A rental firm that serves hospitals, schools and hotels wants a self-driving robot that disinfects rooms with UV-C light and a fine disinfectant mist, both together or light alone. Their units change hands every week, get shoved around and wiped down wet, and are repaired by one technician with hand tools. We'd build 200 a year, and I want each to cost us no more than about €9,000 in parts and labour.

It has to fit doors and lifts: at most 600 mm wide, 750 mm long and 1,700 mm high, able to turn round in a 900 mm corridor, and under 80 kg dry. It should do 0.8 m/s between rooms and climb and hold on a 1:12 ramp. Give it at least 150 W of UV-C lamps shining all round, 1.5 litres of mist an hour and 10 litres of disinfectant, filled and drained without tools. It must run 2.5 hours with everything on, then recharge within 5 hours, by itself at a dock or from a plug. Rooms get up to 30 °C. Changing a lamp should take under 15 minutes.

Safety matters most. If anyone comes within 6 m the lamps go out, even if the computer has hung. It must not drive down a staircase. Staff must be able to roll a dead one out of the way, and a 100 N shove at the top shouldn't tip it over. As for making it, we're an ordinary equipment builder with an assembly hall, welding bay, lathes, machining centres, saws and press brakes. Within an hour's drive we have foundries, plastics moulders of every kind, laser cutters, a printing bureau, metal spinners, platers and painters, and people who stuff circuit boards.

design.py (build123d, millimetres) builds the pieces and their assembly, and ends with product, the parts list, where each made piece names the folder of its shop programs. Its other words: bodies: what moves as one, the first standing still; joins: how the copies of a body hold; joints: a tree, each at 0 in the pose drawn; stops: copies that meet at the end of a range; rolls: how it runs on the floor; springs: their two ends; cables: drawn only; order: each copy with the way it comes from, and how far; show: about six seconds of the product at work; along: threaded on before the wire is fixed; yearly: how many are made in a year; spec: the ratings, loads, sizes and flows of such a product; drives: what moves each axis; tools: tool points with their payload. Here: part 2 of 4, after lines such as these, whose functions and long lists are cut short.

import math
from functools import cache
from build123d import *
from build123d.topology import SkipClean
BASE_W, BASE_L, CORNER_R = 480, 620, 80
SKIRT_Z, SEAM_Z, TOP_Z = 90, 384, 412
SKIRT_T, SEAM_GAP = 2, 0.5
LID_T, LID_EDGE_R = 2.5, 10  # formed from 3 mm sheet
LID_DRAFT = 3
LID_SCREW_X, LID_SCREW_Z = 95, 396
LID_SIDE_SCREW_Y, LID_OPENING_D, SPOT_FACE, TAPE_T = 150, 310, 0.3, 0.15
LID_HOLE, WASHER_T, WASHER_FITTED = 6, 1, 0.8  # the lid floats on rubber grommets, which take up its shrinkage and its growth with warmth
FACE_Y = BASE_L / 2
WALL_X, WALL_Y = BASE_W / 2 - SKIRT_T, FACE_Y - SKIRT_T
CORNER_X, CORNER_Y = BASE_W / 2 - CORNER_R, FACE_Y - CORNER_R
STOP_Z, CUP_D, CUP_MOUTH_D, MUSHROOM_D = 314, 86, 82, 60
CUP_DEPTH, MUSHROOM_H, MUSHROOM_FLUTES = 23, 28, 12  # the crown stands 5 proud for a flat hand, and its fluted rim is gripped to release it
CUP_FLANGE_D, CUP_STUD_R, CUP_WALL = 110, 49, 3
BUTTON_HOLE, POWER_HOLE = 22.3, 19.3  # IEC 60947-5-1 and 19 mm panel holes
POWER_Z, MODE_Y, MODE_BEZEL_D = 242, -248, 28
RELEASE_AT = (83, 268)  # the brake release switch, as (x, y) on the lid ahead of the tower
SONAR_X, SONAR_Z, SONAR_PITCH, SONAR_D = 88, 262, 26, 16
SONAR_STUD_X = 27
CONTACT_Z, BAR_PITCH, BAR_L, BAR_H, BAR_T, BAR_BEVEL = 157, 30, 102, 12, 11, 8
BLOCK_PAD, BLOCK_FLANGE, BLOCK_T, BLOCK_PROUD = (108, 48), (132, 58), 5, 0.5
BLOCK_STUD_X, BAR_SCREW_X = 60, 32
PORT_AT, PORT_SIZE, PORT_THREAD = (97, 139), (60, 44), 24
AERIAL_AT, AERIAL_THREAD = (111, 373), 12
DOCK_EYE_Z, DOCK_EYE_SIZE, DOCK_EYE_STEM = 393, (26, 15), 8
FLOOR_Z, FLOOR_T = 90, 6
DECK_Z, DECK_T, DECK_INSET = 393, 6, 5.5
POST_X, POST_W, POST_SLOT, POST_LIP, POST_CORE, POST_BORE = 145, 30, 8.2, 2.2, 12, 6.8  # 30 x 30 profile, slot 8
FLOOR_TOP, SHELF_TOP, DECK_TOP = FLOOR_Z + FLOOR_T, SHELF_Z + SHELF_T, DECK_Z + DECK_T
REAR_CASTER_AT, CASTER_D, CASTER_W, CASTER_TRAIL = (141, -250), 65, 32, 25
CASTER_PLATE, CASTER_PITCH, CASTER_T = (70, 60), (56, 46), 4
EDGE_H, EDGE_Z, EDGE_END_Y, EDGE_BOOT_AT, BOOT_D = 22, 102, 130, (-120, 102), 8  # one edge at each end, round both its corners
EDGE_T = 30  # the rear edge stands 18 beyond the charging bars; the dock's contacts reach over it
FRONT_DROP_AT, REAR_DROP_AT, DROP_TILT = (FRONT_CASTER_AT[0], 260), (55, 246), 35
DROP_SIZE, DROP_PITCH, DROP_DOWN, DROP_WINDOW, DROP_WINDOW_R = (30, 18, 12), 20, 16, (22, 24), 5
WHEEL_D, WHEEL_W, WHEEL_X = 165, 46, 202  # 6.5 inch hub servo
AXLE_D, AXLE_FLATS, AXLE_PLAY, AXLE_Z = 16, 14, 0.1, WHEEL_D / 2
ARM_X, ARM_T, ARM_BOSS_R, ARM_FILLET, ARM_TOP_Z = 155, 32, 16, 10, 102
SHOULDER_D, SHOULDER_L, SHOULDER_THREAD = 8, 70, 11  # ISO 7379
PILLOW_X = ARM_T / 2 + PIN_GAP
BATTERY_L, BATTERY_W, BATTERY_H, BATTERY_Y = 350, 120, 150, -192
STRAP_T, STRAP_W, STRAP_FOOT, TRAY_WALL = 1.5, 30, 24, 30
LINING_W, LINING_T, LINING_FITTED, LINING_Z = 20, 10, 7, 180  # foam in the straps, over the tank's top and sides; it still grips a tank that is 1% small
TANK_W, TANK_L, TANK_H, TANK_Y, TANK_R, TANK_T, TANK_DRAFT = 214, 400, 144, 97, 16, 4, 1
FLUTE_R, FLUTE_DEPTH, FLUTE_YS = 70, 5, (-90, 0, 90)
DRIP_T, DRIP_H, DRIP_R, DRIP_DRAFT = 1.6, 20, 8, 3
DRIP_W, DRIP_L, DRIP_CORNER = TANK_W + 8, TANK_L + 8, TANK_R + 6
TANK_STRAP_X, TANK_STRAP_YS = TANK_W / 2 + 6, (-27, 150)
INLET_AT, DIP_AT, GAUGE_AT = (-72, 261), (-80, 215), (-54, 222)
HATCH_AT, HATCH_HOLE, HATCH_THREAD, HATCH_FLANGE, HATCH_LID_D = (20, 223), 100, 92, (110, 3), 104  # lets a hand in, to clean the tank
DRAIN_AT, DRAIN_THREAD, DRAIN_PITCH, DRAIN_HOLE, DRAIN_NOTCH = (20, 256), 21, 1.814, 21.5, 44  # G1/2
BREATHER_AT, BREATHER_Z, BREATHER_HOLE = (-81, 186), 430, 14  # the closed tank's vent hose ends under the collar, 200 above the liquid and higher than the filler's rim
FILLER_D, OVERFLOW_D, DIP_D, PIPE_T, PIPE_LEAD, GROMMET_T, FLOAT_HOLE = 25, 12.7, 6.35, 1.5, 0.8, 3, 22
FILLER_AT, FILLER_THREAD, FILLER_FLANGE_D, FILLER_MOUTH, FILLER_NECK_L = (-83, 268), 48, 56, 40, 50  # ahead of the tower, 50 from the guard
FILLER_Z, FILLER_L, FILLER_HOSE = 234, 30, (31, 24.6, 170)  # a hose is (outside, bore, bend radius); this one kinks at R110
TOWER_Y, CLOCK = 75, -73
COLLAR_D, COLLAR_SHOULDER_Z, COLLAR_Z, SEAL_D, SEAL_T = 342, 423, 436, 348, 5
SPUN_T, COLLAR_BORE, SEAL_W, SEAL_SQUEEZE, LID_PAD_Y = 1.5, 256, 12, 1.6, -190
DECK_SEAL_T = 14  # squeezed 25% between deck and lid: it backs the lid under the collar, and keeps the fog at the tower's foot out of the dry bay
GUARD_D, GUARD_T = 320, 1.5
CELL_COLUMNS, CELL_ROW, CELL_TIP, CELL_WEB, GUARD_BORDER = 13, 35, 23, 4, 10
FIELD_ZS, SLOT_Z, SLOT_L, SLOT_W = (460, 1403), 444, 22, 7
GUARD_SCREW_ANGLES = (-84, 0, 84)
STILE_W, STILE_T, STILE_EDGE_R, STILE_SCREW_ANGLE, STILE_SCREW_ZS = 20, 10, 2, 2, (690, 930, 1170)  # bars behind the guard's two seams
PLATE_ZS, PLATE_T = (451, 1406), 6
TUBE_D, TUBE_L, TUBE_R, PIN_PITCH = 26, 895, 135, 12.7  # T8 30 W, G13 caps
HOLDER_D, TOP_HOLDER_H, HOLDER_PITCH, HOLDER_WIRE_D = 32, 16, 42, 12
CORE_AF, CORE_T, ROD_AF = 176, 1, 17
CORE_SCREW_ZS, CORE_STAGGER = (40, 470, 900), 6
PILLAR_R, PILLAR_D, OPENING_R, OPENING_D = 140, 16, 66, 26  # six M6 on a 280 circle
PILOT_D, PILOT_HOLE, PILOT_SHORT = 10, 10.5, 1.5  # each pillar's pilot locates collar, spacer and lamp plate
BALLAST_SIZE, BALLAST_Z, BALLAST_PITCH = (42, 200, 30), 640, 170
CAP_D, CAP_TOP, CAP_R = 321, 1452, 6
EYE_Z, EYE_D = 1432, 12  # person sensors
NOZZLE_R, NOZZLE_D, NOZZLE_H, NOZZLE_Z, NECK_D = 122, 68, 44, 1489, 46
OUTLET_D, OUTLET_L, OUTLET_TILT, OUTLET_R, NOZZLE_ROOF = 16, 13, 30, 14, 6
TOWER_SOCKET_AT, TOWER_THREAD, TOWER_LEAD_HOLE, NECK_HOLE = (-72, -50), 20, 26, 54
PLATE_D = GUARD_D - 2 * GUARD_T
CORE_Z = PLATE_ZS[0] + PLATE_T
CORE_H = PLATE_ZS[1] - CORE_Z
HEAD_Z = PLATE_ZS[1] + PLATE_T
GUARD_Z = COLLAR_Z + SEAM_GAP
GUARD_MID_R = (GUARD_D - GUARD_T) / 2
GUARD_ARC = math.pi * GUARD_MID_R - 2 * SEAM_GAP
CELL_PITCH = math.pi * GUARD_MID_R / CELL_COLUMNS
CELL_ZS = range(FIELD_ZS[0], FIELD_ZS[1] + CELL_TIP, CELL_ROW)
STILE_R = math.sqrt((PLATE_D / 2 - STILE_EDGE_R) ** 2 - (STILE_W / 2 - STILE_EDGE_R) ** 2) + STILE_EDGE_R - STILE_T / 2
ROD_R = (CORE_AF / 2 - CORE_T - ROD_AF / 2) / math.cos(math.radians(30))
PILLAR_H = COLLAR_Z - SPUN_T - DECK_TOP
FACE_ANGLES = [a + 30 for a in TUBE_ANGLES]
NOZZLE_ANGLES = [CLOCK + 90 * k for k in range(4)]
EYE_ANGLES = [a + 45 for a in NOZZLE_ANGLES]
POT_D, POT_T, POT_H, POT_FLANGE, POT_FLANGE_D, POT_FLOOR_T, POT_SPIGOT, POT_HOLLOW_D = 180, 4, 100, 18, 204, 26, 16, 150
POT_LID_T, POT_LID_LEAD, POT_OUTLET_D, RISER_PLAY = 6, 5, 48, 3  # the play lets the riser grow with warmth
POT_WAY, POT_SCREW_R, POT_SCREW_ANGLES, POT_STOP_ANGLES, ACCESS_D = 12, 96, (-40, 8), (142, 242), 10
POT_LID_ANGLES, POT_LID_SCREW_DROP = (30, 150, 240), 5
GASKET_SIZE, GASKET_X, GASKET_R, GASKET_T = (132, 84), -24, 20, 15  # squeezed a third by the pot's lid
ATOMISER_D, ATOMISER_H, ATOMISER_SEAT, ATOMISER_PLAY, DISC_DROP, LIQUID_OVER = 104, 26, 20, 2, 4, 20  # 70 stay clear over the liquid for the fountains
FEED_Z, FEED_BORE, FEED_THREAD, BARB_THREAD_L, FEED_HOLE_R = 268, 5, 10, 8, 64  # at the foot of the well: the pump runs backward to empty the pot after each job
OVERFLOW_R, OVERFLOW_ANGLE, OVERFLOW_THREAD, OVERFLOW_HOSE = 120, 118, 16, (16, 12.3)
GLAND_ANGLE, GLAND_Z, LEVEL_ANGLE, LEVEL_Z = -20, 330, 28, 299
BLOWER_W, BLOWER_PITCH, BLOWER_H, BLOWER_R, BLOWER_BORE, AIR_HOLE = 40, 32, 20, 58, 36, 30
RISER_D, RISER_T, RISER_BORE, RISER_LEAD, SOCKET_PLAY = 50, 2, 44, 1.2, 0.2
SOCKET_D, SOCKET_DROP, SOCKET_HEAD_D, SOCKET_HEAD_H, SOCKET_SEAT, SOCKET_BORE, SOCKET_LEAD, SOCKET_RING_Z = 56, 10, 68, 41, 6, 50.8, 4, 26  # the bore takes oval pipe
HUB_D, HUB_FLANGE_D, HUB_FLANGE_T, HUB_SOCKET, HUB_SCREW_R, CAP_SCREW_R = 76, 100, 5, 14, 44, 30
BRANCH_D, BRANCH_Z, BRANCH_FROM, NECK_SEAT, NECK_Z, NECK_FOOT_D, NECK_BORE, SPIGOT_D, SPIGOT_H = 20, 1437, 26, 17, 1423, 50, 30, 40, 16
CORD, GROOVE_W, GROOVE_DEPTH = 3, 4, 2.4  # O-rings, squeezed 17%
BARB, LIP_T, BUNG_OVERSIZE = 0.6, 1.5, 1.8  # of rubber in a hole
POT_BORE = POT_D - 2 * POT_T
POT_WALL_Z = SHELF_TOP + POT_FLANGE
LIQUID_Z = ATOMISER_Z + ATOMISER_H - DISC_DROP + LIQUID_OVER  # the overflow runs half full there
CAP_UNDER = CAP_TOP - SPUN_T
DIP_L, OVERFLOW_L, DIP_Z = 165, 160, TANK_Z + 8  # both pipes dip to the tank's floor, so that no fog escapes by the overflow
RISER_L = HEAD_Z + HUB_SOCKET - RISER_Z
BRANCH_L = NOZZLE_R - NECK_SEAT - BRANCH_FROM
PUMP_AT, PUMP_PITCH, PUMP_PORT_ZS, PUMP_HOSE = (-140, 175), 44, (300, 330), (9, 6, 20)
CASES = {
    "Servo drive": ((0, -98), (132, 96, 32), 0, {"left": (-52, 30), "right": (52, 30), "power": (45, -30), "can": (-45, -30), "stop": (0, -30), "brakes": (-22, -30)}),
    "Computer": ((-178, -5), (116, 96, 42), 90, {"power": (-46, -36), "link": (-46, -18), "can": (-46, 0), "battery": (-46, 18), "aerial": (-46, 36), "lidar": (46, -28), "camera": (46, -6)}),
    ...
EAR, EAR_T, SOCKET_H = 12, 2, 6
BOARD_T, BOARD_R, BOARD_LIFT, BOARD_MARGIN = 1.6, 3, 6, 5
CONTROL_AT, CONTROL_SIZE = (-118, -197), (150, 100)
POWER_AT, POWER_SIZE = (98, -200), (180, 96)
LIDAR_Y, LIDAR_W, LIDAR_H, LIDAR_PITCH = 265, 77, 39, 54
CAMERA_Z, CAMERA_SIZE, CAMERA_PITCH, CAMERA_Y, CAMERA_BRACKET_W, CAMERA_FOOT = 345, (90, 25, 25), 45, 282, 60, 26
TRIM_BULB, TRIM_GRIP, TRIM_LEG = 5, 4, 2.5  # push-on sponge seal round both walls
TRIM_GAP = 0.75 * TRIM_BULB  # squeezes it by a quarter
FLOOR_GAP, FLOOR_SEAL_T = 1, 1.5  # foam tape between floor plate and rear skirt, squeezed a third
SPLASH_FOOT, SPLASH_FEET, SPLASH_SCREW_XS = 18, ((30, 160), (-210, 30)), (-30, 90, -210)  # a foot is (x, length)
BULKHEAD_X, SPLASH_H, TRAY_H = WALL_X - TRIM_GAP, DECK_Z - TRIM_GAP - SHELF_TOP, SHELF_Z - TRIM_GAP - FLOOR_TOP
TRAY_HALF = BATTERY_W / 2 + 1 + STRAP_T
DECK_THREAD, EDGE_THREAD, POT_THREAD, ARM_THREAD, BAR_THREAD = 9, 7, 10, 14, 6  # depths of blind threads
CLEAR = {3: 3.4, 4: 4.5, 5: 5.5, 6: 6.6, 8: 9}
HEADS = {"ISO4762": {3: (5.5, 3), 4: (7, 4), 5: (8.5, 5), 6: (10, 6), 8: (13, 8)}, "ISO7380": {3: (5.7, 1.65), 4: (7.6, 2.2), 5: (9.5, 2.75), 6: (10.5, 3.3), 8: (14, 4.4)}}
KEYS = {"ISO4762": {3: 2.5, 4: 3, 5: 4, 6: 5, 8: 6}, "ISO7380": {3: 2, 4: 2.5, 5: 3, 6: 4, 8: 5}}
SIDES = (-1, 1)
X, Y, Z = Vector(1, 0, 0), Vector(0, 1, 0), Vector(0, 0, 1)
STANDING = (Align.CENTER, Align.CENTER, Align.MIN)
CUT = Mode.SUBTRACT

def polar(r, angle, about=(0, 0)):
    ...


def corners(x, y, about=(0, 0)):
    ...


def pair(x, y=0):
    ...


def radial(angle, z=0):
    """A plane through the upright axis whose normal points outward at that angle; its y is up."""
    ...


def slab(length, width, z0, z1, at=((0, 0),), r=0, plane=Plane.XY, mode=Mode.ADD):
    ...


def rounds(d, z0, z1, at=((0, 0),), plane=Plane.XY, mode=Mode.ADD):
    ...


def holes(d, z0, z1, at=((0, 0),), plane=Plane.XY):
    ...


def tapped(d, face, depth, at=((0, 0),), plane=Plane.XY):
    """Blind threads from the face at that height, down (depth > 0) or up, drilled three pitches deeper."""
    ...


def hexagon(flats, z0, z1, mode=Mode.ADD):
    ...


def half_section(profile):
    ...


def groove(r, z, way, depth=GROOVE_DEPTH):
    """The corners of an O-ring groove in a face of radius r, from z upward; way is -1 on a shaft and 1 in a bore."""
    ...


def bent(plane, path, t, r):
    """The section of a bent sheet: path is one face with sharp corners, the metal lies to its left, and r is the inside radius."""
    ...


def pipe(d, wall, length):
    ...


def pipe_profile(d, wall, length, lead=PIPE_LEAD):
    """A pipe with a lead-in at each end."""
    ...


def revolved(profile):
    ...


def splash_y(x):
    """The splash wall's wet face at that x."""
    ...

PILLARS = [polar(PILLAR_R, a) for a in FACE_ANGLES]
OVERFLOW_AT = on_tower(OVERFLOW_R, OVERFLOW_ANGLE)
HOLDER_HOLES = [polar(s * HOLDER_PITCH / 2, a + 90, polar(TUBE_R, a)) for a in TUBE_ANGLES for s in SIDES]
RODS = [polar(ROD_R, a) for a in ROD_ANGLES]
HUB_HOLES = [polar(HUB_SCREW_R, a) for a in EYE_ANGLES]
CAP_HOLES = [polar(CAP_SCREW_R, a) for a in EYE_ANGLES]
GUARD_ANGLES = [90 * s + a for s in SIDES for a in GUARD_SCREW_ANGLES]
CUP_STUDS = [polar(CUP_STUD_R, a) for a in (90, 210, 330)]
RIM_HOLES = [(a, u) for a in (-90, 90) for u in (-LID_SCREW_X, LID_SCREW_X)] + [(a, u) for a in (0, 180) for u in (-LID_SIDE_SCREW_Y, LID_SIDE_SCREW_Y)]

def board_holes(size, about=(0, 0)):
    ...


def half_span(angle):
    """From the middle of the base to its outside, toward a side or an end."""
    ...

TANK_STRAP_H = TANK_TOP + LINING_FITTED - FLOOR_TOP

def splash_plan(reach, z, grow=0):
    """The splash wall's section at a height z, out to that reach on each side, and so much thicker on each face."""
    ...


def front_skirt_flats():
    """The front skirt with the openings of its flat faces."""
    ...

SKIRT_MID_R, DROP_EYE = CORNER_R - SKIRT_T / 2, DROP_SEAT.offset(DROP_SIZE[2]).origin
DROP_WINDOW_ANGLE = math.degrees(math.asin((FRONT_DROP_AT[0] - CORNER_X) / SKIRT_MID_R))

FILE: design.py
DROP_WINDOW_Z = round(DECK_Z + DROP_EYE.Z - (CORNER_Y + polar(SKIRT_MID_R, DROP_WINDOW_ANGLE)[0] - FRONT_DROP_AT[1] - DROP_EYE.Y) * math.tan(math.radians(DROP_TILT)))


def make_front_skirt():
    """The drop sensors look out through its corners."""
    with BuildPart() as part:
        add(front_skirt_flats())
        for s in SIDES:
            corner = Plane(Pos(s * CORNER_X, -CORNER_Y) * radial(s * DROP_WINDOW_ANGLE - 90, DROP_WINDOW_Z).location)
            slab(*DROP_WINDOW, CORNER_R - 3 * SKIRT_T, CORNER_R, r=DROP_WINDOW_R, plane=corner, mode=CUT)
    return part.part


def drafted(length, width, corner, z0, z1, draft, edge):
    """A block on a rounded plan at z0 that narrows toward z1, where its edge is rounded."""
    with BuildPart(mode=Mode.PRIVATE) as part:
        with BuildSketch(Plane.XY.offset(z0)):
            RectangleRounded(length, width, corner)
        extrude(amount=z1 - z0, taper=draft)
        fillet(part.faces().sort_by(Axis.Z)[-1 if z1 > z0 else 0].edges(), edge)
    return part.part


def lid_form(inset, below=0):
    """The lid's outside, or with an inset its inside, carried on below the rim."""
    grow = below * math.tan(math.radians(LID_DRAFT)) - inset
    return drafted(BASE_W + 2 * grow, BASE_L + 2 * grow, CORNER_R + grow, -below, TOP_Z - SEAM_Z - inset, LID_DRAFT, LID_EDGE_R - inset)


def rim_plane(angle, along, z):
    """The lid's drafted rim at a height z; the normal points outward."""
    reach = half_span(angle) - (z - SEAM_Z) * math.tan(math.radians(LID_DRAFT))
    return Plane(radial(angle, z - SEAM_Z).location * Pos(along, 0, reach))


LID_TOP_HOLES = [((0, TOWER_Y), LID_OPENING_D), ((0, MODE_Y), BUTTON_HOLE), (RELEASE_AT, BUTTON_HOLE), (FILLER_AT, FILLER_THREAD + 0.4)]
LID_SEATS = [((0, MODE_Y), MODE_BEZEL_D + 1), (RELEASE_AT, MODE_BEZEL_D + 1), (FILLER_AT, FILLER_FLANGE_D + 1)]
LID_RIM_HOLES = [(rim_plane(a, u, LID_SCREW_Z), LID_HOLE) for a, u in RIM_HOLES] + [(rim_plane(-90, 0, DOCK_EYE_Z), DOCK_EYE_STEM + 0.5)]


def make_lid():
    with BuildPart() as part:
        add(lid_form(0))
        add(lid_form(LID_T, 1), mode=CUT)
        for at, d in LID_TOP_HOLES:
            holes(d, 0, TOP_Z - SEAM_Z, [at])
        for at, d in LID_SEATS:
            holes(d, TOP_Z - SEAM_Z - SPOT_FACE, TOP_Z - SEAM_Z, [at])
        for plane, d in LID_RIM_HOLES:
            holes(d, -2 * LID_T, LID_T, plane=plane)
    return part.part


CUP_PROFILE = [(BUTTON_HOLE / 2, -CUP_DEPTH - CUP_WALL), (CUP_D / 2, -CUP_DEPTH - CUP_WALL, 1), (CUP_D / 2, -SKIRT_T - CUP_WALL), (CUP_FLANGE_D / 2, -SKIRT_T - CUP_WALL, 0.5),
               (CUP_FLANGE_D / 2, -SKIRT_T, 0.5), (CUP_D / 2, -SKIRT_T), (CUP_D / 2, 0, 0.4), (CUP_MOUTH_D / 2, 0), (CUP_MOUTH_D / 2 - 1, -CUP_DEPTH), (BUTTON_HOLE / 2, -CUP_DEPTH)]


def make_stop_cup():
    with BuildPart() as part:
        revolve(half_section(CUP_PROFILE), Axis.Z)
        holes(CLEAR[3], -SKIRT_T - CUP_WALL, 0, CUP_STUDS)
    return part.part


BAR_HOLES = corners(BAR_SCREW_X, BAR_PITCH / 2)


def make_contact_block():
    """Insulates the charging bars from the skirt; z = 0 is the skirt's inner face."""
    with BuildPart() as part:
        slab(*BLOCK_FLANGE, -BLOCK_T, 0, r=4)
        slab(*BLOCK_PAD, 0, SKIRT_T + BLOCK_PROUD, r=4)
        holes(CLEAR[4], -BLOCK_T, SKIRT_T + BLOCK_PROUD, BAR_HOLES)
        holes(CLEAR[3], -BLOCK_T, 0, pair(BLOCK_STUD_X))
    return part.part


def make_charging_bar():
    """Lies on its side: the back is at y = 0 and the contact face toward -y."""
    with BuildPart() as part:
        with BuildSketch() as plan:
            Rectangle(BAR_L, BAR_T, align=(Align.CENTER, Align.MAX))
            chamfer(plan.vertices().group_by(Axis.Y)[0], BAR_BEVEL)
            fillet(plan.vertices().group_by(Axis.Y)[0], 6)
        extrude(amount=BAR_H / 2, both=True)
        tapped(4, 0, -BAR_THREAD, pair(BAR_SCREW_X), Plane.XZ)
    return part.part


# ---- Tank and mist path
def tank_form(inset):
    """The tank about its middle, parted at half height, with upright flutes that stiffen its sides."""
    half = TANK_H / 2 - inset
    with BuildPart(mode=Mode.PRIVATE) as part:
        for s in SIDES:
            add(drafted(TANK_W - 2 * inset, TANK_L - 2 * inset, TANK_R + 4 - inset, 0, s * half, TANK_DRAFT, TANK_R - inset))
        holes(2 * (FLUTE_R + inset), -half, half, [p for y in FLUTE_YS for p in pair(TANK_W / 2 + FLUTE_R - FLUTE_DEPTH, y)])
    return part.part


TANK_PORTS = [(INLET_AT, FILLER_D + 2 * GROMMET_T), (OVERFLOW_AT, 19), (DIP_AT, 12), (BREATHER_AT, 12), (GAUGE_AT, FLOAT_HOLE)]
TANK_HATCH, TANK_DRAIN = ((x, y - TANK_Y) for x, y in (HATCH_AT, DRAIN_AT))


def make_tank():
    with BuildPart() as part:
        add(tank_form(0))
        add(tank_form(TANK_T), mode=CUT)
        for (x, y), d in TANK_PORTS:
            holes(d, TANK_H / 2 - 2 * TANK_T, TANK_H / 2, [(x, y - TANK_Y)])
        holes(HATCH_HOLE, TANK_H / 2 - 2 * TANK_T, TANK_H / 2, [TANK_HATCH])
        holes(DRAIN_HOLE, -TANK_H / 2, 0, [TANK_DRAIN])
    return part.part


def drip_form(inset, above=0):
    grow = above * math.tan(math.radians(DRIP_DRAFT)) - inset
    return drafted(DRIP_W + 2 * grow, DRIP_L + 2 * grow, DRIP_CORNER + grow, DRIP_H + above, inset, DRIP_DRAFT, DRIP_R - inset)


def make_drip_tray():
    with BuildPart() as part:
        add(drip_form(0))
        add(drip_form(DRIP_T, 1), mode=CUT)
        holes(DRAIN_HOLE, 0, DRIP_T, [TANK_DRAIN])
    return part.part


POT_SPIGOT_R, WELL_R = (POT_BORE - SOCKET_PLAY) / 2, (ATOMISER_D + ATOMISER_PLAY) / 2
POT_FLOOR_PROFILE = [(0, 0), (POT_FLANGE_D / 2, 0, 0.5), (POT_FLANGE_D / 2, POT_FLANGE, 0.5), (POT_SPIGOT_R, POT_FLANGE), (POT_SPIGOT_R, POT_FLOOR_T, 1),
                     (WELL_R, POT_FLOOR_T, 1), (WELL_R, POT_FLOOR_T - ATOMISER_SEAT), (0, POT_FLOOR_T - ATOMISER_SEAT)]
FEED_PLANE, POT_FLANGE_HOLES = radial(90, FEED_Z - SHELF_TOP), [polar(POT_SCREW_R, a) for a in POT_SCREW_ANGLES]


def make_pot_floor():
    """The atomiser lies loose in its well; the feed enters by a channel from the rim."""
    rim = POT_FLANGE_D / 2
    with BuildPart() as part:
        revolve(half_section(POT_FLOOR_PROFILE), Axis.Z)
        holes(FEED_THREAD, rim - BARB_THREAD_L - 2, rim, plane=FEED_PLANE)
        holes(FEED_THREAD - 1, rim - BARB_THREAD_L - 5, rim, plane=FEED_PLANE)
        holes(FEED_BORE, 0, rim, plane=FEED_PLANE)
        holes(FEED_BORE, FEED_Z - SHELF_TOP, POT_FLOOR_T, [(0, FEED_HOLE_R)])
        holes(CLEAR[4], 0, POT_FLANGE, POT_FLANGE_HOLES)
    return part.part


POT_WALL_PROFILE = [(POT_BORE / 2, 0, 1), (POT_D / 2, 0), (POT_D / 2, POT_H), (POT_BORE / 2, POT_H, 1)]
POT_PORTS = [(OVERFLOW_ANGLE, LIQUID_Z, OVERFLOW_THREAD, 1.5), (GLAND_ANGLE, GLAND_Z, 12, 1.5), (LEVEL_ANGLE, LEVEL_Z, 12, 1)]  # angle, height, thread and pitch


def make_pot_wall():
    with BuildPart() as part:
        revolve(half_section(POT_WALL_PROFILE), Axis.Z)
        for angle in POT_LID_ANGLES:
            holes(CLEAR[3], 0, POT_D, plane=radial(angle, POT_H - POT_LID_SCREW_DROP))
        for angle, z, d, _ in POT_PORTS:
            holes(d, 0, POT_D, plane=radial(angle, z - POT_WALL_Z))
    return part.part


POT_RING_Z = 2.5 - POT_SPIGOT
POT_LID_PROFILE = [(POT_OUTLET_D / 2, 0), (POT_HOLLOW_D / 2, 0), (POT_HOLLOW_D / 2, -POT_SPIGOT, 0.5), (POT_SPIGOT_R, -POT_SPIGOT, 1),
                   *groove(POT_SPIGOT_R, POT_RING_Z, -1), (POT_SPIGOT_R, 0), (POT_D / 2, 0), (POT_D / 2, POT_LID_T, POT_LID_LEAD), (POT_OUTLET_D / 2, POT_LID_T, 1)]


def make_pot_lid():
    """Its bevelled rim leads it under the gasket. The fountains stand outside the outlet, and drops that are carried into the riser fall back."""
    with BuildPart() as part:
        revolve(half_section(POT_LID_PROFILE), Axis.Z)
        holes(AIR_HOLE, 0, POT_LID_T, [(-BLOWER_R, 0)])
        for angle in POT_LID_ANGLES:
            tapped(3, POT_SPIGOT_R, EDGE_THREAD, plane=radial(angle, -POT_LID_SCREW_DROP))
    return part.part


GASKET_HOLES = [((0, 0), SOCKET_D), ((-BLOWER_R, 0), AIR_HOLE)]


def make_pot_gasket():
    with BuildPart() as part:
        slab(*GASKET_SIZE, 0, GASKET_T, [(GASKET_X, 0)], GASKET_R)
        for at, d in GASKET_HOLES:
            holes(d, 0, GASKET_T, [at])
    return part.part


SOCKET_R = (RISER_D + SOCKET_PLAY) / 2
SOCKET_PROFILE = [(RISER_BORE / 2, -SOCKET_DROP), (SOCKET_D / 2, -SOCKET_DROP, 1), (SOCKET_D / 2, 0), (SOCKET_HEAD_D / 2, 0), (SOCKET_HEAD_D / 2, SOCKET_HEAD_H, 1), (SOCKET_BORE / 2, SOCKET_HEAD_H, SOCKET_LEAD),
                  *groove(SOCKET_BORE / 2, SOCKET_RING_Z, 1, SOCKET_R + GROOVE_DEPTH - SOCKET_BORE / 2)[::-1], (SOCKET_BORE / 2, SOCKET_SEAT), (RISER_BORE / 2, SOCKET_SEAT)]


def make_riser_socket():
    """Stands in the deck. Its wide mouth catches the riser, and its foot drips the condensate into the pot."""
    return revolved(SOCKET_PROFILE)


OVERFLOW_PROFILE, FILLER_PROFILE = pipe_profile(OVERFLOW_D, PIPE_T, OVERFLOW_L), pipe_profile(FILLER_D, PIPE_T, FILLER_L)
RISER_PROFILE = pipe_profile(RISER_D, RISER_T, RISER_L, RISER_LEAD)


def make_overflow_pipe():
    return revolved(OVERFLOW_PROFILE)


def make_filler_pipe():
    return revolved(FILLER_PROFILE)


def make_vent_pipe():
    return pipe(DIP_D, 1, FILLER_L)


def make_dip_tube():
    return pipe(DIP_D, 1, DIP_L)


def make_riser():
    return revolved(RISER_PROFILE)


def make_branch():
    return pipe(BRANCH_D, PIPE_T, BRANCH_L)


BRANCH_HOLE, BRANCH_BORE = BRANCH_D + SOCKET_PLAY, BRANCH_D - 2 * PIPE_T
BRANCH_POINT = BRANCH_HOLE / 2 / math.tan(math.radians(59))


def branch_socket(plane, seat, reach):
    """The branch stops at the seat, on the cone that the drill's point leaves."""
    holes(BRANCH_HOLE, seat, reach, plane=plane)
    with Locations(plane.offset(seat - BRANCH_POINT)):
        Cone(0, BRANCH_HOLE / 2, BRANCH_POINT, align=STANDING, mode=CUT)
    holes(BRANCH_BORE, 0, seat, plane=plane)


HUB_H = CAP_UNDER - HEAD_Z
HUB_PROFILE = [(SOCKET_R, 0, 1), (HUB_FLANGE_D / 2, 0, 0.5), (HUB_FLANGE_D / 2, HUB_FLANGE_T, 0.5), (HUB_D / 2, HUB_FLANGE_T), (HUB_D / 2, HUB_H, 1), (0, HUB_H),
               (0, HUB_H - 3), (RISER_BORE / 2, HUB_H - 3), (RISER_BORE / 2, HUB_SOCKET), (SOCKET_R, HUB_SOCKET)]


def make_mist_hub():
    with BuildPart() as part:
        revolve(half_section(HUB_PROFILE), Axis.Z)
        for angle in NOZZLE_ANGLES:
            branch_socket(radial(angle, BRANCH_Z - HEAD_Z), BRANCH_FROM, HUB_D)
        holes(CLEAR[4], 0, HUB_FLANGE_T, HUB_HOLES)
        tapped(4, HUB_H, POT_THREAD, CAP_HOLES)
    return part.part


NECK_SHOULDER, NECK_H = CAP_UNDER - LIP_T - NECK_Z, NOZZLE_Z - NECK_Z
NECK_RING_Z, NECK_FLOOR = NECK_H + 6, 3
SPIGOT_R = (SPIGOT_D - SOCKET_PLAY) / 2
NECK_PROFILE = [(0, 0), (NECK_FOOT_D / 2, 0, 1), (NECK_FOOT_D / 2, NECK_SHOULDER), (NECK_D / 2, NECK_SHOULDER), (NECK_D / 2, NECK_H, 1), (SPIGOT_R, NECK_H),
                *groove(SPIGOT_R, NECK_RING_Z, -1), (SPIGOT_R, NECK_H + SPIGOT_H, 1), (NECK_BORE / 2, NECK_H + SPIGOT_H), (NECK_BORE / 2, NECK_FLOOR), (0, NECK_FLOOR)]


def make_neck():
    with BuildPart() as part:
        revolve(half_section(NECK_PROFILE), Axis.Z)
        branch_socket(radial(180, BRANCH_Z - NECK_Z), NECK_SEAT, NECK_FOOT_D)
    return part.part


NOZZLE_PROFILE = [(SPIGOT_D / 2, 0, 1), (NOZZLE_D / 2, 0, 1), (NOZZLE_D / 2, NOZZLE_H, 2), (0, NOZZLE_H), (0, NOZZLE_H - NOZZLE_ROOF), (SPIGOT_D / 2, NOZZLE_H - NOZZLE_ROOF)]
OUTLET = Plane((OUTLET_R, 0, NOZZLE_H), z_dir=(math.sin(math.radians(OUTLET_TILT)), 0, math.cos(math.radians(OUTLET_TILT))))


def make_nozzle():
    """Pushed onto the neck's O-ring, with its outlet leaning outward."""
    with BuildPart() as part:
        revolve(half_section(NOZZLE_PROFILE), Axis.Z)
        holes(OUTLET_D, -OUTLET_L, OUTLET_D / 2, plane=OUTLET)
    return part.part


# ---- Tower
def make_collar_seal():
    return pipe(SEAL_D, SEAL_W, SEAL_T)


COLLAR_FOOT_Z = TOP_Z + SEAL_T - SEAL_SQUEEZE


def collar_section():
    path = [(COLLAR_D / 2, COLLAR_FOOT_Z - COLLAR_Z), (COLLAR_D / 2, COLLAR_SHOULDER_Z - COLLAR_Z), (GUARD_D / 2 + 3, 0), (COLLAR_BORE / 2, 0)]
    return bent(Plane.XZ, path, SPUN_T, 3 * SPUN_T)


def make_collar():
    with BuildPart() as part:
        revolve(collar_section(), Axis.Z)
        holes(PILOT_HOLE, -SPUN_T, 0, PILLARS)
    return part.part


PILLAR_THREAD, PILLAR_L = 17, CORE_Z - PILOT_SHORT - DECK_TOP

PILLAR_PROFILE = [(3, 0), (PILLAR_D / 2, 0, 0.5), (PILLAR_D / 2, PILLAR_H, 0.5), (PILOT_D / 2, PILLAR_H), (PILOT_D / 2, PILLAR_L, 1), (3, PILLAR_L),
                  (3, PILLAR_L - PILLAR_THREAD), (2.5, PILLAR_L - PILLAR_THREAD), (2.5, PILLAR_THREAD), (3, PILLAR_THREAD)]


def make_pillar():
    with BuildPart() as part:
        revolve(half_section(PILLAR_PROFILE), Axis.Z)
    return part.part


def make_lamp_plate():
    with BuildPart() as part:
        with BuildSketch():
            Circle(PLATE_D / 2)
            Circle(RISER_D / 2 + 2, mode=CUT)
            with PolarLocations(OPENING_R, 6, FACE_ANGLES[0]):
                Circle(OPENING_D / 2, mode=CUT)
            with PolarLocations(TUBE_R, 6, CLOCK):
                Circle(HOLDER_WIRE_D / 2, mode=CUT)
        extrude(amount=PLATE_T)
        holes(PILOT_HOLE, 0, PLATE_T, PILLARS)
        holes(CLEAR[6], 0, PLATE_T, RODS)
        holes(3, 0, PLATE_T, HOLDER_HOLES)
        holes(CLEAR[4], 0, PLATE_T, pair(STILE_R))
        holes(4, 0, PLATE_T, HUB_HOLES)
        for angle in GUARD_ANGLES:
            tapped(3, PLATE_D / 2, EDGE_THREAD, plane=radial(angle, PLATE_T / 2))
    return part.part


ROD_THREAD = 14


def make_tie_rod():
    with BuildPart() as part:
        hexagon(ROD_AF, 0, CORE_H)
        tapped(6, 0, -ROD_THREAD)
        tapped(6, CORE_H, ROD_THREAD)
        for s in SIDES:
            holes(3, -ROD_AF / 2, ROD_AF / 2, [(0, z + s * CORE_STAGGER) for z in CORE_SCREW_ZS], radial(30 * s))
    return part.part


STILE_THREAD = 12
STILE_FIXINGS = [radial(s * STILE_SCREW_ANGLE, z - CORE_Z) for s in SIDES for z in STILE_SCREW_ZS]


def make_stile():
    """Stands on +x of the tower's axis; the edges of both guard halves bear on it."""
    with BuildPart() as part:
        slab(STILE_T, STILE_W, 0, CORE_H, [(STILE_R, 0)], STILE_EDGE_R)
        tapped(4, 0, -STILE_THREAD, [(STILE_R, 0)])
        tapped(4, CORE_H, STILE_THREAD, [(STILE_R, 0)])
        for plane in STILE_FIXINGS:
            tapped(3, PLATE_D / 2, EDGE_THREAD - 1, plane=plane)
    return part.part


CORE_CORNER_R = CORE_AF / 2 / math.cos(math.radians(30))
CORE_SCREW_X = ROD_R / 2
BALLAST_HOLES = [(0, BALLAST_Z - CORE_Z + s * BALLAST_PITCH / 2) for s in SIDES]


def make_reflector():
    """Two faces of the six-sided core, folded on +x; a ballast hangs inside the one toward -y."""
    ends = [Vector(polar(CORE_CORNER_R, 60 * s)) - Vector(polar(1, 120 * s)) for s in SIDES]
    with BuildPart() as part:
        extrude(bent(Plane.XY.offset(SEAM_GAP), [ends[0], (CORE_CORNER_R, 0), ends[1]], CORE_T, 2 * CORE_T), CORE_H - 2 * SEAM_GAP, dir=Z)
        for s in SIDES:
            holes(CLEAR[3], 0, CORE_AF, [(s * CORE_SCREW_X, z - s * CORE_STAGGER) for z in CORE_SCREW_ZS], radial(30 * s))
        holes(CLEAR[3], 0, CORE_AF, BALLAST_HOLES, radial(-30))
    return part.part


def guard_rows():
    """The honeycomb of one guard half, unrolled, row by row: each cell's corners as (arc, z), cut short at the borders."""
    slope = (2 * CELL_TIP - CELL_ROW) / (CELL_PITCH / 2)
    half, tip = (CELL_PITCH - CELL_WEB) / 2, CELL_TIP - CELL_WEB / 2 * math.hypot(1, slope)
    limit = GUARD_ARC / 2 - GUARD_BORDER
    rows = [[] for _ in CELL_ZS]
    for row, z in enumerate(CELL_ZS):
        count = CELL_COLUMNS + row % 2
        for arc in ((k - (count - 1) / 2) * CELL_PITCH for k in range(count)):
            left, right = max(-half, -limit - arc), min(half, limit - arc)
            ridge = [left, *([0] if left < 0 < right else []), right]
            over = [(x, tip - slope * abs(x)) for x in ridge] if z + tip < FIELD_ZS[1] else [(x, FIELD_ZS[1] - z) for x in (left, right)]
            under = [(x, slope * abs(x) - tip) for x in ridge] if row else [(left, 0), (right, 0)]
            rows[row].append([(arc + x, z + y) for x, y in under + over[::-1]])
    return rows


SLOT_ARCS = [(k - (CELL_COLUMNS - 1) / 2) * CELL_PITCH for k in range(CELL_COLUMNS)]
GUARD_FIXINGS = [(a, z + PLATE_T / 2) for a in GUARD_SCREW_ANGLES for z in PLATE_ZS] + [(s * (90 - STILE_SCREW_ANGLE), z) for s in SIDES for z in STILE_SCREW_ZS]


def make_guard_half():
    """Centred on +x, with z = 0 at its foot; the wall is parted into bands of faces at the middle of each row of cells but the first and last."""
    def tangent(arc):
        return radial(math.degrees(arc / GUARD_MID_R), -GUARD_Z).offset(GUARD_MID_R - 4)

    sweep_angle = math.degrees(GUARD_ARC / GUARD_MID_R)
    openings = []
    for cell in sum(guard_rows(), []):
        middle = sum(arc for arc, _ in cell) / len(cell)
        openings.append(tangent(middle) * Face(Wire.make_polygon([(arc - middle, z) for arc, z in cell])))
    with BuildSketch() as slot:
        with Locations((0, SLOT_Z)):
            SlotOverall(SLOT_L, SLOT_W)
    with BuildSketch() as fixing:
        Circle(CLEAR[3] / 2)
    openings += [tangent(arc) * slot.face() for arc in SLOT_ARCS]
    openings += [tangent(math.radians(a) * GUARD_MID_R) * (Pos(0, z) * fixing.face()) for a, z in GUARD_FIXINGS]
    bands = [z - GUARD_Z for z in (GUARD_Z, *CELL_ZS[1:-1], HEAD_Z)]
    wall = Wire.make_polygon([(GUARD_D / 2, z) for z in bands] + [(PLATE_D / 2, z) for z in reversed(bands)])
    with BuildPart() as part, SkipClean():
        revolve(radial(-90 - sweep_angle / 2) * Face(wall), Axis.Z, sweep_angle, clean=False)
        extrude(openings, 6, mode=CUT, clean=False)
    return part.part


def cap_section():
    return bent(Plane.XZ, [(CAP_D / 2, HEAD_Z + SEAM_GAP - CAP_TOP), (CAP_D / 2, 0), (0, 0)], SPUN_T, CAP_R - SPUN_T)


def make_cap():
    with BuildPart() as part:
        revolve(cap_section(), Axis.Z)
        holes(NECK_HOLE, -SPUN_T, 0, [polar(NOZZLE_R, a) for a in NOZZLE_ANGLES])
        holes(CLEAR[4], -SPUN_T, 0, CAP_HOLES)
        for angle in EYE_ANGLES:
            holes(EYE_D + 0.2, CAP_D / 4, CAP_D, plane=radial(angle, EYE_Z - CAP_TOP))
    return part.part


# ---- Circuit boards
def board(size):
    with BuildPart() as part:
        slab(*size, 0, BOARD_T, r=BOARD_R)
        holes(3.2, 0, BOARD_T, board_holes(size))
    return part.part


def make_control_board():
    return board(CONTROL_SIZE)


def make_power_board():
    return board(POWER_SIZE)


# ---- Bought: fasteners, bearings and seals
@cache
def screw(standard, d, length):
    with BuildPart() as part:
        if standard == "ISO4017":
            hexagon(13, 0, 5.3)
            rounds(d, -length, 0)
        else:
            (across, high), tip = HEADS[standard][d], min(0.12 * d, 0.6)
            crown = [(across / 2, high, 0.1 * d)] if standard == "ISO4762" else [(across / 2, 0.15 * high), (0.45 * across, 0.45 * high), (0.22 * across + 0.1, high)]
            revolve(half_section([(0, -length), (d / 2, -length, tip), (d / 2, 0), (across / 2, 0), *crown, (0, high)]), Axis.Z)
            hexagon(KEYS[standard][d] * (1 if standard == "ISO4762" else 0.95), 0.45 * high, high, CUT)
    return part.part


@cache
def nut(d, flats, high):
    with BuildPart() as part:
        hexagon(flats, 0, high)
        holes(d, 0, high)
    return part.part


@cache
def stack(*steps, bore=0):
    """A round part of steps (diameter, from z, to z)."""
    with BuildPart() as part:
        for d, z0, z1 in steps:
            rounds(d, z0, z1)
        if bore:
            holes(bore, min(s[1] for s in steps), max(s[2] for s in steps))
    return part.part


def o_ring(bore):
    with BuildPart() as part:
        Torus((bore + CORD) / 2, CORD / 2)
    return part.part


def grommet(bore, hole):
    """For a pipe in the tank's wall; the pipe squeezes it by a seventh."""
    return stack((hole + 6, 0, 2), (hole, -TANK_T, 0), (hole + 2 * BARB, -TANK_T - 2, -TANK_T), bore=bore - 1)


def cable_grommet(bore, hole, wall):
    return stack((hole + 2 * BARB, -LIP_T, 0), (hole, 0, wall), (hole + 4, wall, wall + LIP_T), bore=bore)


def make_lid_grommet():
    """z = 0 is the lid's outside; its foot presses on the deck's edge."""
    reach = DECK_INSET - (LID_SCREW_Z - SEAM_Z) * math.tan(math.radians(LID_DRAFT)) + 0.5
    return stack((LID_HOLE + 2 * BARB, 0, WASHER_T), (LID_HOLE, -LID_T, 0), (LID_HOLE + 2 * BARB, -reach, -LID_T), bore=3)


def make_droop_screw():
    with BuildPart() as part:
        rounds(13, 0, 5.5)
        rounds(SHOULDER_D, -SHOULDER_L, 0)
        rounds(6, -SHOULDER_L - SHOULDER_THREAD, -SHOULDER_L)
        hexagon(4, 2.2, 5.5, CUT)
    return part.part


TOWER_SCREW_L = 16


def make_tower_screw():
    with BuildPart() as part:
        revolve(half_section([(0, -TOWER_SCREW_L), (3, -TOWER_SCREW_L, 0.6), (3, 0), (6.8, 0), (6.8, 1.2), (5, 1.2), (4.2, 2.4), (2.6, 3.3), (0, 3.3)]), Axis.Z)
        hexagon(4, 1, 3.3, CUT)
    return part.part


def make_set_screw():
    with BuildPart() as part:
        revolve(half_section([(0, -8), (2.5, -8, 0.6), (2.5, 0), (0, 0)]), Axis.Z)
        hexagon(2.5, -3, 0, CUT)
    return part.part


def make_slot_nut():
    """z = 0 bears under the slot's lips."""
    with BuildPart() as part:
        slab(12.6, 16, -3.8, 0)
        slab(POST_SLOT - 0.4, 16, 0, 1.6)
        holes(4, -3.8, 1.6)
    return part.part


def foam(size, t):
    with BuildPart() as part:
        slab(*size, 0, t)
    return part.part


def make_strap_lining():
    half, end = TANK_STRAP_X, LINING_Z - FLOOR_TOP
    with BuildPart() as part:
        extrude(bent(Plane.XZ, [(half, end), (half, TANK_STRAP_H), (-half, TANK_STRAP_H), (-half, end)], LINING_T, 1), LINING_W / 2, both=True)
    return part.part


def make_wall_seal():
    """Pushed on round the splash wall's edge; it is cut away on the dry side at the feet, and trimmed under the lid's rim."""
    bulb, grip = BULKHEAD_X + TRIM_BULB, BULKHEAD_X - TRIM_GRIP
    with BuildPart() as part:
        extrude(splash_plan(bulb, TRIM_GAP - TRIM_BULB, TRIM_LEG), SPLASH_H - TRIM_GAP + 2 * TRIM_BULB, dir=Z)
        extrude(splash_plan(grip, TRIM_GAP + TRIM_GRIP, TRIM_LEG), SPLASH_H - TRIM_GAP - 2 * TRIM_GRIP, dir=Z, mode=CUT)
        extrude(splash_plan(BULKHEAD_X, TRIM_GAP), SPLASH_H - TRIM_GAP, dir=Z, mode=CUT)
        for x, length in SPLASH_FEET:
            slab(length, SPLASH_FOOT, -TRIM_BULB, TRIM_GAP + TRIM_GRIP, [(x, splash_y(x) - SPLASH_FOOT / 2)], mode=CUT)
        slab(2, SPLASH_FOOT, SEAM_Z - SHELF_TOP, SPLASH_H + TRIM_BULB, [(x, splash_y(x)) for x, _ in pair(bulb)], mode=CUT)
    return part.part


def make_tray_seal():
    """Pushed on over the top and ends of the battery tray's front wall."""
    middle, width = [(0, TRAY_HALF - STRAP_T / 2)], STRAP_T + 2 * TRIM_LEG
    with BuildPart() as part:
        slab(2 * (BULKHEAD_X + TRIM_BULB), width, 0, TRAY_H + TRIM_BULB, middle)
        slab(2 * (BULKHEAD_X - TRIM_GRIP), width, 0, TRAY_H - TRIM_GRIP, middle, mode=CUT)
        slab(2 * BULKHEAD_X, STRAP_T, 0, TRAY_H, middle, mode=CUT)
        slab(2 * BULKHEAD_X, 2 * TRAY_HALF, 0, 2 * STRAP_T, mode=CUT)
    return part.part


def make_floor_seal():
    """On the floor plate's edge, round the dry bay."""
    x, y, end = WALL_X - FLOOR_GAP, FLOOR_GAP - WALL_Y, BATTERY_Y + TRAY_HALF + TRIM_LEG
    with BuildPart() as part:
        extrude(bent(Plane.XY, [(x, end), (x, y), (-x, y), (-x, end)], FLOOR_SEAL_T, CORNER_R - SKIRT_T - FLOOR_GAP), FLOOR_T, dir=Z)
    return part.part


def make_deck_seal():
    """A ring under the collar, and a strip from it to each side, over the splash wall."""
    with BuildPart() as part:
        rounds(COLLAR_D, 0, DECK_SEAL_T)
        slab(WALL_X, SEAL_W, 0, DECK_SEAL_T, [(x, splash_y(x) - TOWER_Y) for x, _ in pair(WALL_X / 2)])
        holes(COLLAR_D - 2 * SEAL_W, 0, DECK_SEAL_T)
        add(Pos(0, -TOWER_Y, SEAM_Z - TOP_Z + LID_T + DECK_SEAL_T) * lid_form(LID_T), mode=Mode.INTERSECT)
    return part.part


def make_lid_pad():
    with BuildPart() as part:
        Cone(8.4, 10, 11, align=(Align.CENTER, Align.CENTER, Align.MAX))
    return part.part


# ---- Bought: hub servo, about the wheel's middle with z outward
AXLE_END, AXLE_SHOULDER = ARM_X - PILLOW_X - WHEEL_X, ARM_X + ARM_T / 2 - WHEEL_X
STATOR_D, STACK_W, STATOR_TEETH, MAGNETS, DRUM_BORE, DRUM_D, HUB_WALL = 118, 18, 27, 30, 125, 134, 4
HUB_BORE, HUB_BEARING_D, HUB_BEARING_W, HUB_BEARING_ZS = 17, 35, 10, (-23, 8)  # 6003


def stator_teeth():
    with BuildSketch(mode=Mode.PRIVATE) as teeth:
        with PolarLocations(STATOR_D / 2 - 9, STATOR_TEETH):
            Rectangle(17.6, 6)
    return teeth.sketch


def make_hub_stator():
    with BuildPart() as part:
        rounds(AXLE_D, AXLE_END, AXLE_SHOULDER)
        slab(AXLE_D, 2, AXLE_END, AXLE_SHOULDER, [(0, s * (AXLE_FLATS / 2 + 1)) for s in SIDES], mode=CUT)
        rounds(HUB_BORE, AXLE_SHOULDER, HUB_BEARING_ZS[1] + HUB_BEARING_W)
        rounds(HUB_BORE + 5, HUB_BEARING_ZS[0] + HUB_BEARING_W, HUB_BEARING_ZS[1])
        rounds(80, -2, 2)
        add(Pos(0, 0, -STACK_W / 2) * pipe(86, 6, STACK_W))
        extrude(stator_teeth(), STACK_W / 2, both=True)
        holes(14, -2, 2, [polar(25, a) for a in range(0, 360, 60)])
        holes(9, AXLE_END, -4)
    return part.part


def make_hub_winding():
    with BuildPart() as part:
        add(Pos(0, 0, -STACK_W / 2 - 5) * pipe(STATOR_D - 6, 12, STACK_W + 10))
        extrude(stator_teeth(), STACK_W / 2, both=True, mode=CUT)
    return part.part


def make_hub_encoder():
    with BuildPart() as part:
        rounds(62, -9, -7.4)
        slab(8, 10, -11.5, -9, pair(26))
        holes(HUB_BORE + 5, -9, -7.4)
    return part.part


BRAKE_D, BRAKE_FACE_Z = 72, 15


def make_hub_brake():
    """Springs clamp the disc until the coil is fed."""
    with BuildPart() as part:
        rounds(BRAKE_D, 2, BRAKE_FACE_Z)
        holes(HUB_BORE + 5, 2, BRAKE_FACE_Z)
        holes(48, HUB_BEARING_ZS[1] - 0.5, BRAKE_FACE_Z)
    return part.part


def make_hub_magnets():
    with BuildPart() as part:
        with BuildSketch():
            Circle(DRUM_BORE / 2)
            Circle(STATOR_D / 2 + 0.5, mode=CUT)
            with PolarLocations(STATOR_D / 2 + 1, MAGNETS):
                Rectangle(3.6, 1, mode=CUT)
        extrude(amount=STACK_W / 2, both=True)
    return part.part


def make_hub_drum():
    face, seat = WHEEL_W / 2, HUB_BEARING_ZS[1]
    with BuildPart() as part:
        revolve(half_section([(0, face), (DRUM_D / 2, face, 1), (DRUM_D / 2, HUB_WALL - face), (DRUM_BORE / 2, HUB_WALL - face), (DRUM_BORE / 2, face - HUB_WALL),
                              (22, face - HUB_WALL), (22, seat), (HUB_BEARING_D / 2, seat), (HUB_BEARING_D / 2, seat + HUB_BEARING_W), (14, seat + HUB_BEARING_W), (14, face - 3), (0, face - 3)]), Axis.Z)
    return part.part


def make_hub_cover():
    face, seat = -WHEEL_W / 2, HUB_BEARING_ZS[0]
    with BuildPart() as part:
        revolve(half_section([(14, face - 6), (22, face - 6), (22, face), (DRUM_D / 2, face, 1), (DRUM_D / 2, face + HUB_WALL), (22, face + HUB_WALL),
                              (22, seat + HUB_BEARING_W), (HUB_BEARING_D / 2, seat + HUB_BEARING_W), (HUB_BEARING_D / 2, seat), (14, seat)]), Axis.Z)
    return part.part


def make_tyre():
    with BuildPart() as part:
        Cylinder(WHEEL_D / 2, WHEEL_W)
        fillet(part.edges().filter_by(GeomType.CIRCLE), 11)
        holes(DRUM_D, -WHEEL_W / 2, WHEEL_W / 2)
    return part.part


# ---- Bought: caster, about the top of its plate
CASTER_DROP = FLOOR_Z - CASTER_D / 2


def make_caster_plate():
    with BuildPart() as part:
        slab(*CASTER_PLATE, -CASTER_T, 0, r=6)
        rounds(44, -10, -CASTER_T)
        rounds(12, -18, -10)
        rounds(18, -20, -18)
        holes(CLEAR[6], -CASTER_T, 0, corners(CASTER_PITCH[0] / 2, CASTER_PITCH[1] / 2))
    return part.part


def make_caster_fork():
    half = CASTER_W / 2 + 1
    with BuildPart() as part:
        rounds(48, -17.9, -10.1)
        with BuildSketch(Plane.YZ.offset(half), Plane.YZ.offset(-half - 2.5)):
            Polygon((-14, -17), (-CASTER_TRAIL - 8, -CASTER_DROP + 4), (-CASTER_TRAIL + 6, -CASTER_DROP - 6.5), (14, -24), (14, -17), align=None)
            with Locations((-CASTER_TRAIL, -CASTER_DROP)):
                Circle(9)
        extrude(amount=2.5, dir=X)
        rounds(8, -half - 5, half + 5, [(-CASTER_TRAIL, -CASTER_DROP)], Plane.YZ)
        holes(12.1, -18, -10)
    return part.part


def make_caster_wheel():
    with BuildPart() as part:
        Cylinder(CASTER_D / 2, CASTER_W)
        fillet(part.edges().filter_by(GeomType.CIRCLE), 5)
        for s in SIDES:
            holes(CASTER_D - 22, *sorted((s * (CASTER_W / 2 - 3), s * CASTER_W / 2)))
        rounds(18, -CASTER_W / 2 - 0.8, CASTER_W / 2 + 0.8)
        holes(8.1, -CASTER_W, CASTER_W)
    return part.part


# ---- Bought: supply, control and sensors
BATTERY_PLUG_Y, BATTERY_PLUG_Z, BATTERY_PLUG_L, BATTERY_DATA_AT = -36, 100, 10, (-47, 125)


def make_battery():
    with BuildPart() as part:
        slab(BATTERY_L, BATTERY_W, 0, BATTERY_H)
        fillet(part.edges(), 5)
        slab(30, 18, BATTERY_L / 2, BATTERY_L / 2 + BATTERY_PLUG_L, [(BATTERY_PLUG_Y, BATTERY_PLUG_Z)], 3, Plane.YZ)
        rounds(12, BATTERY_L / 2, BATTERY_L / 2 + BATTERY_PLUG_L, [BATTERY_DATA_AT], Plane.YZ)
    return part.part


def case(name):
    _, (length, width, height), _, sockets = CASES[name]
    with BuildPart() as part:
        slab(length, width, 0, height, r=3)
        if width > 60:
            slab(length / 2.2, 3, height - 5, height, [(0, y) for y in range(-36, 37, 8)], mode=CUT)
        slab(length + 2 * EAR, min(width, 20), 0, EAR_T, r=3)
        slab(11, 11, height, height + SOCKET_H, sockets.values(), 1)
        holes(CLEAR[4], 0, EAR_T, pair((length + EAR) / 2))
    return part.part


def make_lidar():
    with BuildPart() as part:
        slab(LIDAR_W, LIDAR_W, 0, 19, r=14)
        rounds(LIDAR_W - 7, 19, LIDAR_H)
        fillet(part.edges().sort_by(Axis.Z)[-1], 4)
        holes(3, 0, 7, corners(LIDAR_PITCH / 2, LIDAR_PITCH / 2))
    return part.part


def make_camera():
    length, depth, height = CAMERA_SIZE
    with BuildPart() as part:
        slab(length, height, 0, depth, r=height / 2 - 1)
        holes(9, depth - 1, depth, [(x, 0) for x in (-30, -12, 14, 30)])
        holes(3, 0, 6, pair(CAMERA_PITCH / 2))
    return part.part


def make_sonar():
    """z = 0 is the skirt's inner face."""
    with BuildPart() as part:
        slab(2 * SONAR_STUD_X + 10, 22, -3, 0, r=3)
        slab(46, 22, -12, -3, r=2)
        rounds(SONAR_D, 0, SKIRT_T, pair(SONAR_PITCH / 2))
        holes(SONAR_D - 3, 0, SKIRT_T, pair(SONAR_PITCH / 2))
        holes(CLEAR[3], -3, 0, pair(SONAR_STUD_X))
    return part.part


def make_safety_edge():
    """Lies on the front skirt, and turned over on the rear one; its lead enters by a rubber boot."""
    half = BASE_W / 2
    path = [(-half, EDGE_END_Y), (-half, FACE_Y), (half, FACE_Y), (half, EDGE_END_Y)]
    with BuildPart() as part:
        extrude(bent(Plane.XY.offset(EDGE_Z), path, EDGE_T, CORNER_R), EDGE_H / 2, both=True)
        rims = [edge for edge in part.edges() if abs(edge.center().Z - EDGE_Z) > 1]
        fillet([edge for edge in rims if abs(edge.center().X) > half + EDGE_T - 1 or edge.center().Y > FACE_Y + EDGE_T - 1 or edge.geom_type == GeomType.CIRCLE and edge.radius > CORNER_R + 1], 6)
        rounds(BOOT_D - 0.4, -FACE_Y, 4 - WALL_Y, [EDGE_BOOT_AT], Plane.XZ)
    return part.part


def make_drop_sensor():
    length, width, depth = DROP_SIZE
    with BuildPart() as part:
        slab(length, width, 0, depth, r=3)
        slab(14, 8, depth - 0.5, depth, r=3, mode=CUT)
        holes(3, 0, 6, pair(DROP_PITCH / 2))
    return part.part


def make_mushroom():
    with BuildPart() as part:
        rounds(MUSHROOM_D, 16, MUSHROOM_H)
        fillet(part.edges().sort_by(Axis.Z)[-1], 4)
        holes(8, 16, MUSHROOM_H, [polar(MUSHROOM_D / 2 + 2.5, 360 * (k + 0.5) / MUSHROOM_FLUTES) for k in range(MUSHROOM_FLUTES)])
        rounds(18, 10, 16)
    return part.part


def make_stop_contacts():
    with BuildPart() as part:
        slab(32, 40, -46, -10, r=3)
        holes(22, -22, -10)
    return part.part


def push_button(thread, bezel):
    with BuildPart() as part:
        revolve(half_section([(0, -30), (thread / 2, -30), (thread / 2, 0), (bezel / 2, 0), (bezel / 2, 2.5, 1), (9, 2.5), (9, 0.5), (0, 0.5)]), Axis.Z)
    return part.part


def make_button_cap():
    with BuildPart() as part:
        rounds(18, 0.5, 4)
        fillet(part.edges().sort_by(Axis.Z)[-1], 1.4)
    return part.part


def make_release_knob():
    with BuildPart() as part:
        rounds(18, 0.5, 4)
        slab(6, 22, 4, 16, r=2)
        fillet(part.faces().sort_by(Axis.Z)[-1].edges(), 1)
    return part.part


def make_charge_port():
    with BuildPart() as part:
        slab(*PORT_SIZE, 0, 3, r=6)
        rounds(PORT_THREAD, -26, 0)
        holes(PORT_THREAD - 7, -12, 3)
    return part.part


def make_port_flap():
    length, width = PORT_SIZE
    with BuildPart() as part:
        slab(length - 6, width - 6, 3, 7, r=5)
        fillet(part.faces().sort_by(Axis.Z)[-1].edges(), 2)
        rounds(9, 7, 10, [(10, 12)])
        slab(1.5, 7, 8.5, 10, [(10, 12)], mode=CUT)
    return part.part


def make_aerial():
    with BuildPart() as part:
        rounds(AERIAL_THREAD, -14, 0)
        rounds(18, 0, 3)
        hexagon(14, 3, 6)
        rounds(12, 6, 11)
        fillet(part.edges().sort_by(Axis.Z)[-1], 2.5)
    return part.part


def make_dock_eye():
    with BuildPart() as part:
        with BuildSketch():
            SlotOverall(*DOCK_EYE_SIZE)
        extrude(amount=2)
        fillet(part.faces().sort_by(Axis.Z)[-1].edges(), 1)
        rounds(DOCK_EYE_STEM, -14, 0)
    return part.part


def make_person_sensor():
    with BuildPart() as part:
        rounds(EYE_D + 4, 0, 6)
        fillet(part.edges().sort_by(Axis.Z)[-1], 4.5)
        rounds(EYE_D, -20, 0)
    return part.part


def fan(width, pitch, height, screw_d):
    with BuildPart() as part:
        slab(width, width, 0, height, r=4)
        holes(width - 4, 0, height)
        holes(CLEAR[screw_d], 0, height, corners(pitch / 2, pitch / 2))
        rounds(0.4 * width, 0, height - 2)
        slab(width - 2, 3, 0, 2)
        with PolarLocations(0.3 * width, 7), Locations(Pos(0, 0, height / 2) * Rot(50, 0, 0)):
            Box(0.25 * width, min(0.22 * width, 0.7 * height), 1)
    return part.part


def make_tower_socket():
    with BuildPart() as part:
        rounds(TOWER_THREAD, -21, 0)
        rounds(TOWER_THREAD + 6, 0, 3)
        holes(TOWER_THREAD - 5, -8, 3)
    return part.part


# ---- Bought: lamps
def make_uv_tube():
    """Its pins lie along y when it is locked."""
    with BuildPart() as part:
        rounds(TUBE_D, 12, TUBE_L - 12)
        rounds(TUBE_D - 2, 0, TUBE_L)
        rounds(2.4, -7, TUBE_L + 7, [(0, s * PIN_PITCH / 2) for s in SIDES])
    return part.part


def holder(height):
    """G13 rotary lock: the pins come in by the slot along x, and a quarter turn takes them round the groove. A hollow spigot leads the wires through the plate."""
    with BuildPart() as part:
        rounds(HOLDER_D, 0, height)
        slab(12, HOLDER_PITCH + 10, 0, 3, r=4)
        rounds(HOLDER_WIRE_D - 0.5, -PLATE_T, 0)
        holes(HOLDER_WIRE_D / 2, -PLATE_T, 0)
        add(Pos(0, 0, height - 8) * pipe(PIN_PITCH + 2.4, 2.4, 8), mode=CUT)
        slab(HOLDER_D, 2.8, height - 8, height, [(HOLDER_D / 2 - PIN_PITCH / 2, 0)], mode=CUT)
        holes(CLEAR[3], 0, 3, [(0, s * HOLDER_PITCH / 2) for s in SIDES])
    return part.part


def make_ballast():
    width, length, height = BALLAST_SIZE
    with BuildPart() as part:
        slab(width, length, -height, 0)
        fillet(part.faces().sort_by(Axis.Z)[0].edges().filter_by(Axis.Y), 3)
        holes(3, -7, 0, [(0, s * BALLAST_PITCH / 2) for s in SIDES])
    return part.part


# ---- Bought: wet parts
PUMP_HEAD_D, PUMP_BARB_X, PUMP_AXIS_Z = 50, 38, sum(PUMP_PORT_ZS) / 2
PUMP_HOSE_X = PUMP_AT[0] + PUMP_BARB_X - 10


def make_atomiser():
    with BuildPart() as part:
        rounds(ATOMISER_D, 0, ATOMISER_H)
        fillet(part.edges().sort_by(Axis.Z)[-1], 3)
        holes(20, ATOMISER_H - DISC_DROP, ATOMISER_H, [polar(28, a) for a in range(10, 360, 60)])
    return part.part


def make_pump():
    axis, head = PUMP_AXIS_Z - SHELF_TOP, DIP_AT[1] - PUMP_AT[1]
    with BuildPart() as part:
        slab(PUMP_PITCH + 12, 40, 0, EAR_T, [(0, 8)], 3)
        slab(44, 3, 0, axis, [(0, head - 13.5)])
        rounds(PUMP_HEAD_D, -head - 12, 12 - head, [(0, axis)], Plane.XZ)
        rounds(30, 12 - head, 25, [(0, axis)], Plane.XZ)
        ports = [(head, z - SHELF_TOP) for z in PUMP_PORT_ZS]
        rounds(DIP_D, 0, PUMP_BARB_X, ports, Plane.YZ)
        holes(4, 12, PUMP_BARB_X, ports, Plane.YZ)
        holes(CLEAR[4], 0, EAR_T, pair(PUMP_PITCH / 2))
    return part.part


def hose(size, *points):
    d, bore, bend = size
    with BuildPart() as part:
        with BuildLine() as path:
            FilletPolyline(*points, radius=bend)
        with BuildSketch(Plane(points[0], z_dir=Vector(points[1]) - Vector(points[0]))):
            Circle(d / 2)
            Circle(bore / 2, mode=CUT)
        sweep(path=path.line)
    return part.part


def make_suction_hose():
    z = PUMP_PORT_ZS[0]
    return hose(PUMP_HOSE, (*DIP_AT, DIP_Z + DIP_L - 10), (*DIP_AT, z), (PUMP_HOSE_X, DIP_AT[1], z))
